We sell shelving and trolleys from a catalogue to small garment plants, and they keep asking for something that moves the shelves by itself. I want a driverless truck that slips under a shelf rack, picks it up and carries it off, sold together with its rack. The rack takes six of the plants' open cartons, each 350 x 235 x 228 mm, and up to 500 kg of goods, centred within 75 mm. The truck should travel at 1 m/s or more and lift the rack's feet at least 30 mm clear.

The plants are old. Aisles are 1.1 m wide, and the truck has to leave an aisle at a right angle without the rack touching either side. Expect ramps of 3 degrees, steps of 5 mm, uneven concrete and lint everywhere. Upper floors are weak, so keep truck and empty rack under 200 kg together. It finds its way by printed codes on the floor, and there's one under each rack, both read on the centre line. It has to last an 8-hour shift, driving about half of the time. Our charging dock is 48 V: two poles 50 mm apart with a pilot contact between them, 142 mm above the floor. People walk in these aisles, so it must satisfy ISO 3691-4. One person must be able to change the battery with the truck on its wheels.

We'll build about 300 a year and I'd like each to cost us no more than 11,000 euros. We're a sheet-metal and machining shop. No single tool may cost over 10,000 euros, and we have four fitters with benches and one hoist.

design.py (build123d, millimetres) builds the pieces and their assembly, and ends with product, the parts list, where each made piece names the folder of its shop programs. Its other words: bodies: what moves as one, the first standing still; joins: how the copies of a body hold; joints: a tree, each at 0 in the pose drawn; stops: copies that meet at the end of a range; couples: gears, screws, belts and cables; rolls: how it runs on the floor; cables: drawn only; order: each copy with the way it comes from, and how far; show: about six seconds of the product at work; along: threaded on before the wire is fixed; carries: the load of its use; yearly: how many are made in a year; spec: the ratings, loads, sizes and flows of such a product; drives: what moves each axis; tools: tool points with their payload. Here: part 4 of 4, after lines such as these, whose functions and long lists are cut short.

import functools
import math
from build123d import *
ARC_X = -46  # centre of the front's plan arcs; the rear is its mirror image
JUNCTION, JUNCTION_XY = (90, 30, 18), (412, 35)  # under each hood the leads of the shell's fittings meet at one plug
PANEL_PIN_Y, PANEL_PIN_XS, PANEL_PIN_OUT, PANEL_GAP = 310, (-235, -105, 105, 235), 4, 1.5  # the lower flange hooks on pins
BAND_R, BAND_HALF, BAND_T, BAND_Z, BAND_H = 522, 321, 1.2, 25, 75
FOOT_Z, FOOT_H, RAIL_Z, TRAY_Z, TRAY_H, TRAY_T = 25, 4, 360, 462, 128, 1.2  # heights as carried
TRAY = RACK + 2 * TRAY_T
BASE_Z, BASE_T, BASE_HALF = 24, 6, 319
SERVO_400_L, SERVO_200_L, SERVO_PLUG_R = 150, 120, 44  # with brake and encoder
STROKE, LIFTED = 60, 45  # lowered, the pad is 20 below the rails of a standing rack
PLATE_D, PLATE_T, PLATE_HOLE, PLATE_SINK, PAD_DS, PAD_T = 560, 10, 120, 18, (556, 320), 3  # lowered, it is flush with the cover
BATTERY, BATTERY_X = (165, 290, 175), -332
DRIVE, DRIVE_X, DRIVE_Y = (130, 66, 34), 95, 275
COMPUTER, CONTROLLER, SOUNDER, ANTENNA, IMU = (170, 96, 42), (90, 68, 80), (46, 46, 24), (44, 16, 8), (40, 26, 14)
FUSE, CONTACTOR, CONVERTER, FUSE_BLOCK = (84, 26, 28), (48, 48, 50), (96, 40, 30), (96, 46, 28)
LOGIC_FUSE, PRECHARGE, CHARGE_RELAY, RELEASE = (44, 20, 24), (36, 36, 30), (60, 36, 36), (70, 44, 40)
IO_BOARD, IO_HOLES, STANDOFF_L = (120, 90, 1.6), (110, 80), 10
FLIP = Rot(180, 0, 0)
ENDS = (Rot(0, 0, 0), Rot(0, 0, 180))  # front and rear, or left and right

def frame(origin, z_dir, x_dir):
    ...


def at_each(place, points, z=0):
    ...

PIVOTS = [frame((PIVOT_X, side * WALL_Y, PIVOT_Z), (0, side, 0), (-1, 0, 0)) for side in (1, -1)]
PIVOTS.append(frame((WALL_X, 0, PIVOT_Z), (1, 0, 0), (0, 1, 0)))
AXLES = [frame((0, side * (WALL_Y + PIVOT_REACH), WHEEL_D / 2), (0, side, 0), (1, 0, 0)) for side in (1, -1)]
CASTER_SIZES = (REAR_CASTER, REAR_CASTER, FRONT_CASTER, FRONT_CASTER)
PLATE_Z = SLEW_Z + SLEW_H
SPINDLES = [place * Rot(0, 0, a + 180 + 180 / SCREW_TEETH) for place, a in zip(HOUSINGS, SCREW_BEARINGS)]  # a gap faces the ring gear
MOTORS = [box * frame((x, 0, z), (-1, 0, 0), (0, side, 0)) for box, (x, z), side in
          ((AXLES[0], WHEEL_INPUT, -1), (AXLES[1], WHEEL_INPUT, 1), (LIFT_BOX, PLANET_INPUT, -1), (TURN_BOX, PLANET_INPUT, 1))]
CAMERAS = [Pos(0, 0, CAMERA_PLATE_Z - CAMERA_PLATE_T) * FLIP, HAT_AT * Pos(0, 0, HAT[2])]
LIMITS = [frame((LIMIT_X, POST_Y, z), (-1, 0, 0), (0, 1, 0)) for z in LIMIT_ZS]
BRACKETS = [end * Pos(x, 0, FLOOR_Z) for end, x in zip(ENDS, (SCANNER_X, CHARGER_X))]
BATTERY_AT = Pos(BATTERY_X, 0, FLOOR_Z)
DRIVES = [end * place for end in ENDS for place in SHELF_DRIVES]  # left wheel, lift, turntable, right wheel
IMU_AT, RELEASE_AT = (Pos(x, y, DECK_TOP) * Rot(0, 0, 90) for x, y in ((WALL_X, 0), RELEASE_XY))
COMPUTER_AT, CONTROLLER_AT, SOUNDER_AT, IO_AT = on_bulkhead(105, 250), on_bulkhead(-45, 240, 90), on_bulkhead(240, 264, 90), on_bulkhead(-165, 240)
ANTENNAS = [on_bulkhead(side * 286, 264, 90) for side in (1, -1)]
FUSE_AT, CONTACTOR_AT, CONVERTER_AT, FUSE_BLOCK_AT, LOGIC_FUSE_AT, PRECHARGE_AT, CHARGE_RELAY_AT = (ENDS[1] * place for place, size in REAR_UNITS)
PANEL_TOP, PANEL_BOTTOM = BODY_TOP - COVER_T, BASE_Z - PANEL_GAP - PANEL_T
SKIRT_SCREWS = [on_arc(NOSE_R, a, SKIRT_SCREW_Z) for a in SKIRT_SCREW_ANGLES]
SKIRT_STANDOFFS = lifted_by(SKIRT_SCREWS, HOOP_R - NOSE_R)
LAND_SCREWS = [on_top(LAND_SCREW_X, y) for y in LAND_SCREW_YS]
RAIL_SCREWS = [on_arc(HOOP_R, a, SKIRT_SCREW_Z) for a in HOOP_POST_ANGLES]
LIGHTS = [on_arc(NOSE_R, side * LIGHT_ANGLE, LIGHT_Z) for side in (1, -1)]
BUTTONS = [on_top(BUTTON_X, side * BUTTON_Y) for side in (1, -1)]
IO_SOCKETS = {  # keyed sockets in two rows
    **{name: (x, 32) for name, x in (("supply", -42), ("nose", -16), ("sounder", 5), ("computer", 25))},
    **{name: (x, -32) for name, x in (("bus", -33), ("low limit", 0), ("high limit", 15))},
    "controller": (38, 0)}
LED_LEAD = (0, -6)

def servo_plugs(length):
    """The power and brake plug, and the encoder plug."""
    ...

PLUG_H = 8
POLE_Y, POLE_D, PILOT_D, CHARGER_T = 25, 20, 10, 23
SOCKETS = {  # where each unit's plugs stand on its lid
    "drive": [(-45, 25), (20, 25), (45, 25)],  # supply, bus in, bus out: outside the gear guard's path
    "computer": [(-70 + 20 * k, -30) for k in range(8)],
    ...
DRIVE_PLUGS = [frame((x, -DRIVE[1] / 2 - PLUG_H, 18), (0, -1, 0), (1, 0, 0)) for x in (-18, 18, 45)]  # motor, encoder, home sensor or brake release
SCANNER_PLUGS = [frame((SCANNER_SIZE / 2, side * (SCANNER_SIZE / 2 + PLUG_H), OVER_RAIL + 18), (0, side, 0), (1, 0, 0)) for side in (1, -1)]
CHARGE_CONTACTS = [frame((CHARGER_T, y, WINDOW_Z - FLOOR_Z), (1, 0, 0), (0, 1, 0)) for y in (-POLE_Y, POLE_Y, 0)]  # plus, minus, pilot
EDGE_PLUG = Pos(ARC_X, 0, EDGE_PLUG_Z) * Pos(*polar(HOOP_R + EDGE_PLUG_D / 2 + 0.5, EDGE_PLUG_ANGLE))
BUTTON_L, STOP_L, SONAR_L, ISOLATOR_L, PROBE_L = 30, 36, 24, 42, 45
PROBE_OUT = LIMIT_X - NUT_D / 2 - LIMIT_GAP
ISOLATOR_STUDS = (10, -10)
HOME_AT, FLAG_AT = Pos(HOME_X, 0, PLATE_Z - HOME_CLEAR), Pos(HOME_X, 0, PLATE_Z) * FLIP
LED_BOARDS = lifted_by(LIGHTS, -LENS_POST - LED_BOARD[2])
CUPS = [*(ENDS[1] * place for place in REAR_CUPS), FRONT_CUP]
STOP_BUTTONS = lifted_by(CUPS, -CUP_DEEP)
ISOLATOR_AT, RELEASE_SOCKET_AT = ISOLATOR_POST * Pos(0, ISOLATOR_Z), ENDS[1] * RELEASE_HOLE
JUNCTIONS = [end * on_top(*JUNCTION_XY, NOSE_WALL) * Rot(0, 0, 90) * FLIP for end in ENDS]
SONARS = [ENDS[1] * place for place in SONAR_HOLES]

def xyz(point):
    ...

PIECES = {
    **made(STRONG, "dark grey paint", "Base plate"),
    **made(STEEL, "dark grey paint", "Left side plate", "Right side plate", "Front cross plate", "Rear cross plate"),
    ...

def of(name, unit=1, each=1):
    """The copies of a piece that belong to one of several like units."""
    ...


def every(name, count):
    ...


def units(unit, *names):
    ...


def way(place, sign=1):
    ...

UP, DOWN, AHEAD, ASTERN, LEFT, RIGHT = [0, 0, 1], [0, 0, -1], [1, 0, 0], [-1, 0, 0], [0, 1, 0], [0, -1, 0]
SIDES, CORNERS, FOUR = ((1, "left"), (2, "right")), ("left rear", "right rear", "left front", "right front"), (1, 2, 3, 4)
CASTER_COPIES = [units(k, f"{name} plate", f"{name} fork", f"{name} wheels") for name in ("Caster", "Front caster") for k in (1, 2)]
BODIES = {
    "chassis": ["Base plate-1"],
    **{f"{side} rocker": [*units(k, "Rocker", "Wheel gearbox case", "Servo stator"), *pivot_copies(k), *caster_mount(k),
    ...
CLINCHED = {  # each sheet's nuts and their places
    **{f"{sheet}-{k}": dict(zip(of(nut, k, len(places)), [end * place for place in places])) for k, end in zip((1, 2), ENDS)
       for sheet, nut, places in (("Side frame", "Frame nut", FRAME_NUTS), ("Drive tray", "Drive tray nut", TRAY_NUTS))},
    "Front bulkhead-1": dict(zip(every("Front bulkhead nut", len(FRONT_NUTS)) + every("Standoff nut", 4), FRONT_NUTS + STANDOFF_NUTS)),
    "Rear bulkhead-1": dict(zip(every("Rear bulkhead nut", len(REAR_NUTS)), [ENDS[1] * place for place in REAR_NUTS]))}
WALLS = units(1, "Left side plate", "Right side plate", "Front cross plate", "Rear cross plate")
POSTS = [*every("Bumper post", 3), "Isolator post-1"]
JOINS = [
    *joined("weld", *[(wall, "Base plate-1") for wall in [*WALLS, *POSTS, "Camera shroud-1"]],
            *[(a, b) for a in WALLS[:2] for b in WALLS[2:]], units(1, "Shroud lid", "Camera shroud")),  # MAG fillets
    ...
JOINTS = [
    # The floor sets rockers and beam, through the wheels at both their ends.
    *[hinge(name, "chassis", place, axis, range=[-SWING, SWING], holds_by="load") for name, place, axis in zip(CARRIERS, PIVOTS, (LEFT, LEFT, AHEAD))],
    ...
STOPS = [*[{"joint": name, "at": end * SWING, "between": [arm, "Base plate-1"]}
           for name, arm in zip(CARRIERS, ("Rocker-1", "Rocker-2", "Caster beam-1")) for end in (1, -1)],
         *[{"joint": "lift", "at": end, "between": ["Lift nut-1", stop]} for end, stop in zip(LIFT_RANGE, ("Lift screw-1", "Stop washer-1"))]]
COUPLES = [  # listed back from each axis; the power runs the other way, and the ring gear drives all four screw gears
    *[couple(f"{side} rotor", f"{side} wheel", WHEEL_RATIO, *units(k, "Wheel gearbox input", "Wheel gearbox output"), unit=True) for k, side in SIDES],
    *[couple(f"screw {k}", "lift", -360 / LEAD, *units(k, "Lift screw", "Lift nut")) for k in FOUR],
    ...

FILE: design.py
# Gearing passes 0.9 of a servo's torque and the screws 0.35. For a moment the wheel drives allow three times the rating, the others twice.
# At 650 kg each wheel needs 21 N m on a 3 degree slope or for 0.5 m/s2; the lift needs 5.4 kN and locks itself.
AXES = [
    *[{"joint": f"{side} wheel", "by": units(k, "Servo stator", "Servo rotor"), "rated": 23, "peak": 68, "speed": 765, "brake": True} for k, side in SIDES],
    {"joint": "lift", "by": units(3, "Servo stator", "Servo rotor"), "rated": 12000, "peak": 24000, "speed": 10, "brake": True},
    {"joint": "turntable", "by": units(1, "Turn servo stator", "Turn servo rotor"), "rated": 150, "peak": 300, "speed": 66, "brake": True},
]


# ================================================================ order of assembly
def put(copies, origin=None, travel=40):
    step = {"put": [copies] if isinstance(copies, str) else list(copies)}
    return {**step, "from": origin, "travel": travel} if origin else step


def lowered(copies, origin, travel, drop=130):
    """Let down into the chassis, then pushed home."""
    return {**put(copies), "path": [[travel * v for v in origin], [0, 0, drop]]}


def group(name, *steps):
    return {"group": name, "steps": list(steps)}


def pivot_steps(k):
    out, back = way(PIVOTS[k - 1]), way(PIVOTS[k - 1], -1)
    return [group(f"pivot {k}", put(f"Pivot sleeve-{k}"), put(units(2 * k, "Pivot outer ring", "Pivot inner ring"), out, 20),
                  put(f"Pivot spacer-{k}", back, 55), put(units(2 * k - 1, "Pivot outer ring", "Pivot inner ring"), back, 20),
                  put(f"Pivot shaft-{k}", out, 70), put(f"Pivot washer-{k}", back, 10), put(f"Pivot end screw-{k}", back, 20)),
            lowered(f"@pivot {k}", out, 45), put(of("Sleeve screw", k, 4), out, 20)]


def geared_motor(name, k, gearbox, motor):
    back = way(MOTORS[k - 1], -1)
    return group(name, put(gearbox), put(motor, back, 35), put(of("Motor screw", k, 4), back, 20))


def gearbox_parts(name, unit=1):
    return units(unit, f"{name} gearbox case", f"{name} gearbox output", f"{name} gearbox input")


def caster_steps(k):
    return [put(CASTER_COPIES[k - 1], DOWN, CASTER_SIZES[k - 1][1] + 5), put(of("Caster screw", k, 4), UP, 20)]


def rocker_steps(k):
    out, back = way(AXLES[k - 1]), way(AXLES[k - 1], -1)
    return [geared_motor(f"wheel drive {k}", k, gearbox_parts("Wheel", k), units(k, "Servo stator", "Servo rotor")),
            group(f"rocker {k}", put(f"Rocker-{k}"), put(f"Caster pad-{k}", DOWN, 20), put(f"@wheel drive {k}", back, 50),
                  put(of("Wheel gearbox screw", k, 4), out, 25)),
            lowered(f"@rocker {k}", out, 25), put(of("Arm screw", k, 4), out, 25), *caster_steps(k),
            group(f"wheel {k}", put(f"Wheel hub-{k}"), {"put": of("Wheel tread", k), "in_place": "poured"}),
            put(f"@wheel {k}", out, 80), put(of("Wheel screw", k, 6), out, 25), put(f"Wheel guard-{k}", UP, 170), put(of("Guard screw", k, 4), UP, 12)]


def spindle_steps(k):
    return group(f"spindle {k}", put(f"Screw housing-{k}"), put(units(k, "Screw outer ring", "Screw inner ring"), DOWN, 15),
                 put(units(k, "Thrust housing washer", "Thrust shaft washer"), UP, 12), put(f"Lift screw-{k}", UP, 75),
                 put(f"Gear spacer-{k}", DOWN, 30), put(f"Key-{k}", xyz(SPINDLES[k - 1].x_axis.direction), 8))


def camera_steps(k, carrier):
    return group(f"camera {k}", put(carrier), put(f"Code camera-{k}", way(CAMERAS[k - 1]), 12), put(of("Camera screw", k, 2), way(CAMERAS[k - 1], -1), 10))


def clinched(sheet):
    return [put(sheet), *[put(nut, way(place, -1), 6) for nut, place in CLINCHED[sheet].items()]]


def panel_fitting(body, nut, place, travel):
    return [put(body, way(place), travel), put(nut, way(place, -1), travel)]


def light_steps(k):
    back = way(LIGHTS[k - 1], -1)
    return [put(f"Lens-{k}", back, 15), put(f"LED board-{k}", back, 15), put(of("LED board screw", k, 2), back, 12)]


def stop_steps(k):
    return [put(f"Stop cup-{k}", way(CUPS[k - 1]), 25),
            *panel_fitting(units(k, "Stop button body", "Stop button head"), f"Stop button nut-{k}", STOP_BUTTONS[k - 1], STOP_L + 5)]


def screwed(copies, places, travel=12):
    return [put(copy, way(place), travel) for copy, place in zip(copies, places)]


def shell_steps(k, name):
    """The bumper goes on with its ends behind the side panels. The shell is held 300 out, its loom is plugged in, and it is pushed home."""
    out, end = (AHEAD, ASTERN)[k - 1], ENDS[k - 1]
    return [group(f"bumper {k}", put(f"Bumper rail-{k}"), *screwed(of("Skirt standoff", k, 2), [end * place for place in SKIRT_STANDOFFS]),
                  put(f"Switch edge-{k}", out, 130), put(f"Bumper band-{k}", out, 180)),
            put(f"@bumper {k}", out, 180), *screwed(of("Rail screw", k, 2), [end * place for place in RAIL_SCREWS]),
            put(name, out, 160), *screwed(of("Skirt screw", k, 2) + of("Shell screw", k, 3), [end * place for place in SKIRT_SCREWS + LAND_SCREWS])]


def panel_step(k, side):
    """Taken off, a side panel swings out at its top, drops off its pins and comes away."""
    swing = {"at": [0, side * (BASE_HALF - 3), PANEL_BOTTOM], "axis": [-side, 0, 0], "angle": 5}
    return {**put(f"Side panel-{k}"), "turn": swing, "path": [[0, 0, -PANEL_PIN_OUT - 1], [0, side * 40, 0]]}


ORDER = [
    put("Base plate-1"), put("Camera shroud-1", UP, 20), put("Shroud lid-1", UP, 20), put(WALLS[:2], UP, 110), put(WALLS[2:], UP, 130),
    put(POSTS, UP, 20), put(every("Panel pin", 8), UP, 12), put(every("Deck dowel", 2), UP, 12),
    *pivot_steps(1), *pivot_steps(2), *pivot_steps(3), *rocker_steps(1), *rocker_steps(2),
    group("beam", put("Caster beam-1"), put(of("Caster pad", 2, 2), DOWN, 20)),
    lowered("@beam", AHEAD, 20), lowered(of("Arm screw", 3, 4), AHEAD, 45), *caster_steps(3), *caster_steps(4),

    camera_steps(1, "Camera plate-1"), camera_steps(2, "Camera bracket-1"), *[spindle_steps(k) for k in FOUR],
    geared_motor("lift drive", 3, gearbox_parts("Lift"), units(3, "Servo stator", "Servo rotor")),
    group("ring gear", put("Ring gear-1"), put(units(1, "Gear outer ring", "Gear inner ring"), DOWN, 15), put("Gear hub-1", UP, 15)),
    geared_motor("turn drive", 4, gearbox_parts("Turn"), units(1, "Turn servo stator", "Turn servo rotor")),
    group("platform", put("Platform-1"), put(every("Guide bush", 2), DOWN, 20), put(of("Platform screw", 3, 8), UP, 25),
          put("@turn drive", DOWN, 40), put(every("Turn gearbox screw", 4), UP, 25),
          put(units(1, "Slewing inner ring", "Slewing outer ring"), UP, 30), put(every("Slewing screw", 8), UP, 35), put("Turn pinion-1", UP, 35),
          put("Pinion washer-2", UP, 10), put("Pinion screw-2", UP, 15), put("Sensor nut-5", UP, 10), put("Proximity sensor-3", UP, 30),
          put("Sensor nut-6", DOWN, 12)),
    group("lift module", put("Lift deck-1"), put(every("Guide post", 2), UP, 15), put(every("Post screw", 8), UP, 20),
          put(["@camera 2"], UP, 20), put(units(1, "Inertial sensor", "Release unit", "Limit bracket"), UP, 20),
          put([*every("Deck fitting screw", 8), "Grease nipple-1"], UP, 15), put(["Sensor nut-2", "Sensor nut-4"], AHEAD, 10),
          put(every("Proximity sensor", 2), AHEAD, 35), put(["Sensor nut-1", "Sensor nut-3"], ASTERN, 25),
          put("@lift drive", UP, 40), put(every("Lift gearbox screw", 4), DOWN, 25),
          *[put(f"@spindle {k}", UP, 40) for k in FOUR], put(every("Housing screw", 16), UP, 20), put(every("Screw gear", 4), DOWN, 25),
          put(every("Gear washer", 4), DOWN, 10), put(every("Gear screw", 4), DOWN, 20),
          put(every("Lift nut", 4), UP, 80), put(every("Stop washer", 4), UP, 10), put(every("Stop screw", 4), UP, 20),
          # Levelling: each nut is run down onto its screw's collar, and the two are turned together until the nut's holes meet the platform's.
          put("@platform", UP, 125), put(every("Platform screw", 16), UP, 25),
          # Only now are the screws geared together. Each backs off by less than a tooth to mesh, so the nuts stay level within 0.08.
          put("@ring gear", DOWN, 35), put("@camera 1", DOWN, 20), put(every("Hub screw", 4), DOWN, 35), put("Lift pinion-1", DOWN, 35),
          put("Pinion washer-1", DOWN, 10), put("Pinion screw-1", DOWN, 15)),
    put("@lift module", UP, 80), put(every("Deck screw", 10), UP, 20),

    *[step for k in (1, 2) for step in (group(f"side frame {k}", *clinched(f"Side frame-{k}")), put(f"@side frame {k}", UP, 20))],
    put(every("Frame foot screw", 8), UP, 12),
    *[step for k, out in ((1, LEFT), (2, RIGHT)) for step in (
        group(f"drive tray {k}", *clinched(f"Drive tray-{k}"), put(of("Servo drive", k, 2), UP, 30), put(of("Servo drive screw", k, 4), UP, 10)),
        put(f"@drive tray {k}", AHEAD, 500), put(of("Drive tray screw", k, 4), out, 12))],
    group("front bulkhead", *clinched("Front bulkhead-1"), put([*of("Large grommet", 1, 2), "Small grommet-1"], AHEAD, 10),
          put([*units(1, "Computer", "Safety controller", "Sounder"), *every("Antenna", 2)], AHEAD, 50), put(every("Front unit screw", 10), AHEAD, 10),
          put(every("Standoff", 4), AHEAD, 10), put("IO board-1", AHEAD, 35), put(every("Board screw", 4), AHEAD, 10)),
    group("rear bulkhead", *clinched("Rear bulkhead-1"), put([*of("Large grommet", 2, 2), "Small grommet-2", "Small grommet-3"], ASTERN, 10),
          put(units(1, "Main fuse", "Logic fuse", "Contactor", "Converter", "Fuse block", "Precharge relay", "Charge relay"), ASTERN, 50),
          put(every("Rear unit screw", 14), ASTERN, 10)),
    group("scanner", put("End bracket-1"), put("Laser scanner-1", AHEAD, 15), put(of("Bracket screw", 1, 2), ASTERN, 15)),
    put("@scanner", AHEAD, 100), put(of("Bracket foot screw", 1, 2), UP, 15),
    lowered("Isolator body-1", way(ISOLATOR_AT, -1), 26, 200), put("Isolator nut-1", way(ISOLATOR_AT), 22),
    put("@front bulkhead", AHEAD, 50), put("@rear bulkhead", ASTERN, 170), put("Isolator knob-1", way(ISOLATOR_AT), 12),
    put(of("Bulkhead screw", 1, 4), LEFT, 12), put(of("Bulkhead screw", 2, 4), RIGHT, 12),
    panel_step(1, 1), panel_step(2, -1),
    put("Upper cover-1", UP, 45), put(every("Cover screw", 8), UP, 12),
    group("top plate", put("Top plate-1"), put("Gear guard-1", DOWN, 20), put("Flag nut-1", DOWN, 12), put("Home flag-1", DOWN, 20),
          put(units(1, "Camera window", "Grip pad"), UP, 10)),
    put("@top plate", UP, 70), put(every("Top plate screw", 8), UP, 30),
    group("nose", put("Nose-1"), *light_steps(1), *light_steps(2), put("Junction block-1", way(JUNCTIONS[0]), 20), *stop_steps(3),
          *[step for k, cap in ((1, "Reset cap-1"), (2, "Start cap-1"))
            for step in panel_fitting([f"Push button-{k}", cap], f"Push button nut-{k}", BUTTONS[k - 1], BUTTON_L + 5)]),
    *shell_steps(1, "@nose"),

    # The battery goes in last. It is changed from astern, with rear cover, rear bumper and charge block off; the rest of the skin stays on.
    put("Battery-1", ASTERN, 240), put(every("Battery screw", 4), UP, 15),
    group("charger", put("End bracket-2"), put(["Charge block-1", *every("Charge pole", 2), "Pilot contact-1"], ASTERN, 15),
          put(of("Bracket screw", 2, 2), AHEAD, 15)),
    put("@charger", ASTERN, 60), put(of("Bracket foot screw", 2, 2), UP, 15),
    group("rear cover", put("Rear cover-1"), put("Junction block-2", way(JUNCTIONS[1]), 20), *stop_steps(1), *stop_steps(2),
          *[step for k in (1, 2) for step in panel_fitting(f"Ultrasonic sensor-{k}", f"Ultrasonic sensor nut-{k}", SONARS[k - 1], SONAR_L + 5)],
          *panel_fitting("Release socket-1", "Release socket nut-1", RELEASE_SOCKET_AT, BUTTON_L + 5)),
    *shell_steps(2, "@rear cover"),

    group("rack", put(of("Rack rail", 3, 2)), put(every("Rack tie", 2), UP), put(of("Rack rail", 1, 2), UP), put(every("Rack stub", 4), UP),
          put(of("Rack rail", 2, 2), UP), put(every("Rack leg", 4), DOWN, 110), put(every("Rack post", 6), UP), put(of("Rack rail", 4, 2), UP),
          put([f"Rack rail-{n}" for n in range(9, 15)], UP), put("Tray-1", UP), put("Tray rim-1", [1, -1, 0]), put("Tray rim-2", [-1, 1, 0]),
          put(every("Leg plug", 4), DOWN, 20)),
    put("@rack", UP, 340), put(every("Carton", 6), UP, 135),
]


# ================================================================ cables
def plugs(place, size, kind):
    return at_each(place, SOCKETS[kind], size[2] + PLUG_H)


def tail(place, length, x=0, y=0):
    """Where a lead leaves the back of a fitting."""
    return place * Pos(x, y, -length) * FLIP


def cable(kind, start, *points, rides=("chassis", 0)):
    """From plug to plug: a straight lead, corners, a straight lead. rides: the body and the corners tied to it; a slack span follows."""
    (d, finish), (lead, *middle, last, end), (body, tied) = kind, points, rides
    spots = [start.position, (start * Pos(0, 0, lead)).position, *map(Vector, middle), (end * Pos(0, 0, last)).position, end.position]
    through = [[body, xyz(spots[0]), way(start)]]
    for k, (before, spot, after) in enumerate(zip(spots, spots[1:], spots[2:])):
        heading, onward = (spot - before).normalized(), (after - spot).normalized()
        reach = BEND * d * math.tan(math.radians(heading.get_angle(onward)) / 2)
        if body == "chassis" or k != tied:
            on = body if k < tied else "chassis"
            through += [[on, xyz(spot - heading * reach), xyz(heading)], [on, xyz(spot + onward * reach), xyz(onward)]]
    return {"d": d, "finish": finish, "through": [*through, ["chassis", xyz(spots[-1]), way(end, -1)]]}


BEND = 3.3  # bend radius, in diameters
PLUS, MINUS, MOTOR = (7.5, "red rubber"), (7.5, "black rubber"), (7.5, "orange rubber")  # 10 mm2; motor 4 x 1.5 and brake pair
FEED, LOGIC, ENCODER = (7.5, "grey rubber"), (6, "grey rubber"), (6, "green rubber")  # 2 x 2.5 mm2; 2 x 1.5 mm2; five pairs
CHARGE_PLUS, CHARGE_MINUS, THIN_PLUS, THIN_MINUS = (6, "red rubber"), (6, "black rubber"), (4.5, "red rubber"), (4.5, "black rubber")
BUS, DATA, SAFETY, SIGNAL = ((4.5, f"{colour} rubber") for colour in ("purple", "blue", "yellow", "black"))  # cores of 0.25 mm2
LINK, SAFETY_LINK = (6, "purple rubber"), (6, "yellow rubber")  # screened: a supply pair of 0.75 mm2 and up to six signal pairs of 0.25
LOOM, REAR_LOOM = (6, "black rubber"), (7.5, "yellow rubber")  # 10 and 18 cores of 0.25 mm2

PACK, FUSED, SWITCHED = plugs(BATTERY_AT, BATTERY, "battery"), plugs(FUSE_AT, FUSE, "fuse"), plugs(CONTACTOR_AT, CONTACTOR, "contactor")
BLOCK, CONVERTED = plugs(FUSE_BLOCK_AT, FUSE_BLOCK, "fuse block"), plugs(CONVERTER_AT, CONVERTER, "converter")
TAPPED, PRIMED = plugs(LOGIC_FUSE_AT, LOGIC_FUSE, "logic fuse"), plugs(PRECHARGE_AT, PRECHARGE, "precharge")
DOCKED, RELEASED = plugs(CHARGE_RELAY_AT, CHARGE_RELAY, "charge relay"), plugs(RELEASE_AT, RELEASE, "release")
PORTS, CHANNELS = plugs(COMPUTER_AT, COMPUTER, "computer"), plugs(CONTROLLER_AT, CONTROLLER, "controller")
STUDS = [ISOLATOR_AT * frame((x, 5, -ISOLATOR_L - 5), (0, 1, 0), (1, 0, 0)) for x in ISOLATOR_STUDS]
NOSE_SOCKETS, REAR_SOCKETS = (plugs(place, JUNCTION, "junction") for place in JUNCTIONS)
LUGS = [BRACKETS[1] * contact * frame((0, 7, -CHARGER_T - 4), (0, 1, 0), (1, 0, 0)) for contact in CHARGE_CONTACTS]
LIDS = [plugs(place, DRIVE, "drive") for place in DRIVES]
OUTLETS = [[place * plug for plug in DRIVE_PLUGS] for place in DRIVES]
SERVOS = [[place * plug for plug in servo_plugs(length)] for place, length in zip(MOTORS, (*[SERVO_400_L] * 3, SERVO_200_L))]
IO = {name: IO_AT * Pos(x, y, STANDOFF_L + IO_BOARD[2]) for name, (x, y) in IO_SOCKETS.items()}
AERIALS, SCANS = [plugs(place, ANTENNA, "small")[0] for place in ANTENNAS], [BRACKETS[0] * plug for plug in SCANNER_PLUGS]

CABLES = [
    # 48 V: battery, main fuse, isolator, contactor, fuse block and back; every stud has a boot
    cable(PLUS, PACK[0], 37, (-360, -155, 225), 26, FUSED[0]),
    cable(PLUS, FUSED[1], 26, (-360, -225, 200), 30, STUDS[0]),
    cable(PLUS, STUDS[1], 19, (-345, -135, 230), (-395, 165, 250), 15, SWITCHED[0]),
    cable(PLUS, SWITCHED[1], 29, 40, BLOCK[4]),
    cable(MINUS, BLOCK[5], 22, 18, PACK[1]),
    # charge relay and charging contacts; logic fuse, precharge relay and converter
    cable(CHARGE_PLUS, SWITCHED[2], 22, 36, DOCKED[0]),
    cable(CHARGE_PLUS, LUGS[0], 21, 65, DOCKED[2]),
    cable(CHARGE_MINUS, LUGS[1], 12, (-440, 70, 235), 22, PACK[2]),
    cable(SIGNAL, LUGS[2], 24, (-420, 190, 190), 8, DOCKED[3]),
    cable(THIN_PLUS, DOCKED[1], 20, 22, TAPPED[0]),
    cable(THIN_PLUS, TAPPED[2], 55, 57, PRIMED[0]),
    cable(THIN_PLUS, PRIMED[1], 26, 17, BLOCK[7]),
    cable(THIN_PLUS, TAPPED[1], 12, (-370, 210, 250), 29, CONVERTED[1]),
    cable(THIN_MINUS, BLOCK[6], 33, 34, CONVERTED[0]),
    # 48 V to the four drives
    cable(FEED, BLOCK[1], 32, (-350, -120, 270), (-280, -120, 270), (-280, -300, 270), 27, LIDS[2][0]),
    cable(FEED, BLOCK[0], 28, (-360, -115, 280), (-275, -115, 280), (-275, -300, 280), 34, LIDS[3][0]),
    cable(FEED, BLOCK[3], 32, (-350, 120, 270), (-280, 120, 270), (-280, 300, 270), 27, LIDS[1][0]),
    cable(FEED, BLOCK[2], 28, (-360, 115, 280), (-275, 115, 280), (-275, 300, 280), 34, LIDS[0][0]),
    # motor with brake to a drive's socket 0, encoder to its socket 1: left wheel, right wheel, lift, turntable and its home sensor
    cable(MOTOR, SERVOS[0][0], 50, (77, 200, 184), 34, OUTLETS[0][0], rides=("left rocker", 0)),
    cable(ENCODER, SERVOS[0][1], 50, (113, 210, 190), 24, OUTLETS[0][1], rides=("left rocker", 0)),
    cable(MOTOR, SERVOS[1][0], 32, (195, -120, 245), 37, OUTLETS[3][0], rides=("right rocker", 0)),
    cable(ENCODER, SERVOS[1][1], 54, (85, -215, 165), 22, OUTLETS[3][1], rides=("right rocker", 0)),
    cable(MOTOR, SERVOS[2][0], 6, 6, OUTLETS[1][0]),
    cable(ENCODER, SERVOS[2][1], 27, 7, OUTLETS[1][1]),
    cable(MOTOR, SERVOS[3][0], 76, (50, -160, 222), (0, -150, 222), (-77, -140, 220), 30, OUTLETS[2][0], rides=("lift", 3)),
    cable(ENCODER, SERVOS[3][1], 163, (-15, -90, 245), (-70, -105, 240), (-90, -135, 230), 12, OUTLETS[2][1], rides=("lift", 3)),
    cable(SIGNAL, tail(HOME_AT, PROBE_L), 25, (-225, -110, 255), (-205, -200, 220), 34, OUTLETS[2][2], rides=("lift", 1)),
    # 24 V, CAN and safe torque off
    cable(LOGIC, CONVERTED[2], 24, (-360, -245, 155), (-360, -285, 155), (-360, -285, 195), (-225, -285, 195), (-225, -230, 195),
          (265, -230, 195), (265, -270, 195), (345, -270, 195), (345, -270, 275), 34, IO["supply"]),
    cable(BUS, IO["computer"], 8, (390, -75, 250), (390, -20, 240), 10, PORTS[0]),
    cable(SAFETY_LINK, IO["controller"], 88, 27, CHANNELS[11]),
    cable(LINK, IO["bus"], 35, (345, -250, 205), (190, -250, 205), (190, -250, 250), (160, -250, 250), 28, LIDS[3][1]),
    cable(LINK, LIDS[3][2], 22, (-100, -310, 270), 12, LIDS[2][1]),
    cable(LINK, LIDS[2][2], 20, (-230, -210, 290), (-290, -210, 290), (-290, 230, 290), (-170, 230, 290), 20, LIDS[1][1]),
    cable(LINK, LIDS[1][2], 22, (90, 310, 270), 16, LIDS[0][1]),
    cable(BUS, LIDS[0][2], 21, (245, 140, 220), 38, plugs(IMU_AT, IMU, "small")[0]),
    cable(BUS, PACK[3], 17, (-275, 155, 225), (-265, 155, 225), (200, 155, 200), (200, 250, 200), (350, 250, 200), 28, PORTS[6]),
    # stop circuit: switch edges, scanner, coils of contactor and precharge relay
    cable(SAFETY, EDGE_PLUG, 5, (425, -85, 170), 25, CHANNELS[8]),
    cable(SAFETY, ENDS[1] * EDGE_PLUG, 82, (-350, 115, 225), (-330, 110, 260), (-265, 110, 260), (-265, 230, 260), (-265, 230, 205),
          (235, 230, 205), (235, 270, 205), (345, 270, 205), (345, -5, 205), (350, -5, 250), (405, -5, 250), 14, CHANNELS[6]),
    cable(SAFETY_LINK, SCANS[1], 26, 19, CHANNELS[4]),
    cable(SAFETY, SWITCHED[3], 17, (-375, 285, 245), (-305, 285, 245), (-305, 285, 190), (-55, 285, 190), (-55, 225, 190), (130, 225, 190),
          (130, 265, 190), (390, 265, 190), (390, 60, 190), 20, CHANNELS[0]),
    cable(SAFETY, PRIMED[2], 17, (-350, 120, 260), (-275, 120, 260), (-275, 230, 260), (-275, 230, 195), (220, 230, 195), (220, 270, 195),
          (340, 260, 195), (375, 25, 195), (415, -15, 220), 5, CHANNELS[1]),
    # brake release: socket's pair, interlock and charging lead; the two wheel brakes
    cable(SAFETY, RELEASED[0], 20, (170, 160, 210), (170, 255, 210), (345, 255, 210), (345, 0, 210), (400, 0, 210), 20, CHANNELS[5]),
    cable(SIGNAL, RELEASED[1], 18, 5, OUTLETS[0][2]),
    cable(SIGNAL, RELEASED[2], 18, (85, 10, 225), (85, 10, 165), (-10, 10, 165), (-10, -165, 165), (-10, -165, 220), 69, OUTLETS[3][2]),
    # cameras, scanner and radio
    cable(DATA, tail(CAMERAS[0], PLUG_H), 35, (80, 47, 172), (130, 55, 182), (330, 55, 182), (375, 75, 182), 27, PORTS[2]),
    cable(DATA, tail(CAMERAS[1], PLUG_H), 16, (85, 50, 186), (130, 55, 188), (365, 55, 188), 17, PORTS[1]),
    cable(DATA, SCANS[0], 11, 35, PORTS[3]),
    cable(SIGNAL, AERIALS[0], 26, 21, PORTS[7]),
    cable(SIGNAL, AERIALS[1], 12, (380, -200, 220), 40, PORTS[4]),
    # inputs and outputs
    cable(SIGNAL, plugs(SOUNDER_AT, SOUNDER, "small")[0], 21, (350, -130, 300), 13, IO["sounder"]),
    cable(SIGNAL, tail(LIMITS[0], PROBE_L - PROBE_OUT), 8, (160, 260, 190), (345, 260, 190), (375, -75, 185), 10, IO["low limit"]),
    cable(SIGNAL, tail(LIMITS[1], PROBE_L - PROBE_OUT), 55, (210, 260, 200), (350, 255, 200), (405, 160, 200), (395, -50, 185), 9, IO["high limit"]),
    # nose: its fittings' leads stay with it, and one loom with a loop of 620 lets it come 300 out to be unplugged
    cable(SIGNAL, tail(LED_BOARDS[1], 0, *LED_LEAD), 13, (395, -170, 165), (420, -20, 235), 16, NOSE_SOCKETS[0]),
    cable(SIGNAL, tail(BUTTONS[1], BUTTON_L), 15, (420, -150, 240), (420, -100, 240), (425, -25, 240), 16, NOSE_SOCKETS[1]),
    cable(SIGNAL, tail(LED_BOARDS[0], 0, *LED_LEAD), 13, (410, 115, 185), (405, 80, 220), 7, NOSE_SOCKETS[2]),
    cable(SAFETY, tail(STOP_BUTTONS[2], STOP_L), 33, (340, 200, 255), (365, 130, 250), 13, NOSE_SOCKETS[3]),
    cable(SIGNAL, tail(BUTTONS[0], BUTTON_L), 18, 18, NOSE_SOCKETS[4]),
    cable(LOOM, NOSE_SOCKETS[5], 41, (330, 175, 235), (435, 105, 210), (445, -35, 235), 79, IO["nose"]),
    # rear cover, likewise
    cable(SAFETY, tail(STOP_BUTTONS[1], STOP_L), 14, (-385, 70, 240), 12, REAR_SOCKETS[0]),
    cable(SAFETY, tail(SONARS[1], SONAR_L), 28, (-425, 90, 160), (-435, 90, 175), (-445, 35, 210), 11, REAR_SOCKETS[1]),
    cable(SAFETY, tail(SONARS[0], SONAR_L), 15, (-420, -55, 200), 11, REAR_SOCKETS[2]),
    cable(SIGNAL, tail(RELEASE_SOCKET_AT, BUTTON_L), 16, 20, REAR_SOCKETS[3]),
    cable(SAFETY, tail(STOP_BUTTONS[0], STOP_L), 17, (-385, -110, 240), 10, REAR_SOCKETS[4]),
    cable(REAR_LOOM, REAR_SOCKETS[5], 28, (-360, 225, 270), (-440, 95, 270), (-440, -130, 260), (-265, -112, 260), (-255, -205, 240),
          (-215, -220, 215), (280, -220, 190), (280, -275, 200), (370, -255, 215), (395, -160, 190), 32, CHANNELS[9]),
]

product = {
    "name": "Under-ride lifting AGV with shelf rack",
    "yearly": 300,
    "pieces": PIECES,
    "bodies": BODIES,
    "joins": JOINS,
    "joints": JOINTS,
    "stops": STOPS,
    "couples": COUPLES,
    "drives": AXES,
    # Rated for 500 kg centred within 75 mm, 0.5 m/s2, slopes of 3 degrees and steps of 5 mm. The drive wheels carry 46% of the weight,
    # and no caster more than 190 kg. From rest a step needs a friction of 0.35; with the load far forward it is taken rolling, at 0.15 m/s or more.
    "tools": [{"on": "Grip pad-1", "at": [0, 0, PLATE_Z + PLATE_T + PAD_T], "payload_kg": 500}],
    "rolls": {"along": AHEAD, "wheels": [*[[f"{side} wheel", f"Wheel tread-{k}"] for k, side in SIDES],
                                         *[[f"{corner} caster", wheels] for corner, (*_, wheels) in zip(CORNERS, CASTER_COPIES)]]},

    # Rails:
    #   48 V, 60 A      battery, main fuse, isolator, contactor, fuse block (4 x 20 A slow), one feed to each drive (10 A, 30 A for seconds)
    #   48 V, 16 A      from the dock: poles, charge relay (25 A fuse), isolator, main fuse, battery. The dock feeds the relay's coil between the
    #                   pilot contact and the minus pole (one two-core lead), so away from the dock the poles are dead.
    #   48 V, 7.5 A     from ahead of the contactor through the logic fuse to the converter and the precharge relay. That fills the drives'
    #                   capacitors through 33 ohm (1.6 A) for a second before the contactor closes.
    #   24 V, 6 A       converter, IO board (5 A fuse, 4 A drawn); from there to computer (cameras by PoE), safety controller (with scanner,
    #                   ultrasonic sensors, coils and brakes), the drives' logic, lights and sensors
    #   24 V, 1 A       the release unit's standby battery, for the two wheel brakes only
    #   3.3 V, 0.5 A    made on the IO board for its controller and CAN transceiver
    # Drives: left front works the left wheel, right front the right wheel, left rear the lift, right rear the turntable. Each has a MOTOR
    #   cable (three phases of 30 A peak, and the 24 V brake on the drive's brake output) and an ENCODER cable. The LINK cable brings CAN,
    #   24 V for logic, the safety controller's switched 24 V for the brakes and both safe torque off channels through all four; CAN goes on
    #   to the inertial sensor. Logic and absolute encoders stay on at every stop, so no axis loses its place.
    # Shells: each has one loom. The nose's (lights, push buttons, stop button) ends on the IO board, which passes the stop button's two
    #   channels on; the rear cover's (stop buttons, ultrasonic sensors, release socket) ends on the safety controller. Neither carries 48 V.
    # Safety controller: it takes the scanner, the three stop buttons, both switch edges, both ultrasonic sensors and the release unit's
    #   contact, and reads the wheels' speeds, the places of lift and turntable and the turntable's torque from the drives by CANopen Safety.
    # Fields: by these it picks the scanner's field set. Empty: 750 wide. Loaded: 900 wide; the carried legs stand behind the scanner. Docking,
    #   up to 0.08 m/s: 680 wide, between the legs. Turning on the spot with the lift raised: the sets follow the turntable's angle and leave out
    #   only the legs' sectors. The turn is watched at 9 degrees a second, and the turntable drives with 70 N m at most (135 N at a leg).
    #   The band's corners, which come nearest to the legs, switch too; it then brakes with its rated torque, within 6 mm.
    # Protective stop (scanner, ultrasonic sensors): the motors brake at 0.8 m/s2, 1.1 m from 1.2 m/s, in a field of 1.4 m. The ramp is set by
    #   grip: 3 degrees downhill with the load 75 forward it needs a friction of 0.36 and 35 N m a wheel.
    #   Power stays on, and the vehicle goes on by itself two seconds after the way is clear.
    # Emergency stop (buttons, edges, a ramp or speed not kept): the same ramp, then after at most 1.7 s torque off, contactor open and the
    #   brakes' 24 V cut, so the brakes only hold. The left push button resets it, the right one starts a job.
    # Where only an edge guards it, it creeps on level floor, at 0.08 m/s. From there it brakes at 1.2 m/s2, 35 ms after
    #   the edge has switched, and stands within 6 mm; the edge gives 19, but a shin meets the shell after 7. Astern the ultrasonic sensors cover its width as well.
    # Release: the hand button, plugged into the rear cover's socket and held, puts the standby battery on the wheel brakes, through a diode in
    #   each drive's plug, and the release unit's contact keeps the torque off. The socket's pair only loops through the safety controller's terminals, so the vehicle can be pushed with a flat battery.
    # IO board: inputs from the start button, the two lift limit sensors and the safety controller; outputs to the lights and sounder.
    #   The home sensor goes to the turntable's drive. Cameras, scanner, antennas and the battery's CAN go to the computer. There is no fan.
    "cables": CABLES,
    "order": ORDER,
    "show": [{"move": {"lift": -FOOT_Z}, "seconds": 1},
             {"light": True, "seconds": 0.3},
             {"move": {"lift": STROKE - LIFTED}, "seconds": 1.5},
             {"move": {"roll": 700}, "seconds": 1.5},
             {"move": {"turntable": 180}, "seconds": 2},
             {"move": {"lift": -FOOT_Z}, "seconds": 1.2}],
    "carries": [{"on": ["Tray-1"], "newtons": 4900}],
    "spec": {"size": [2 * (BAND_R + ARC_X), TRAY, TRAY_Z + TRAY_H], "grams": 153000, "volts": 48, "run_hours": 8},
}
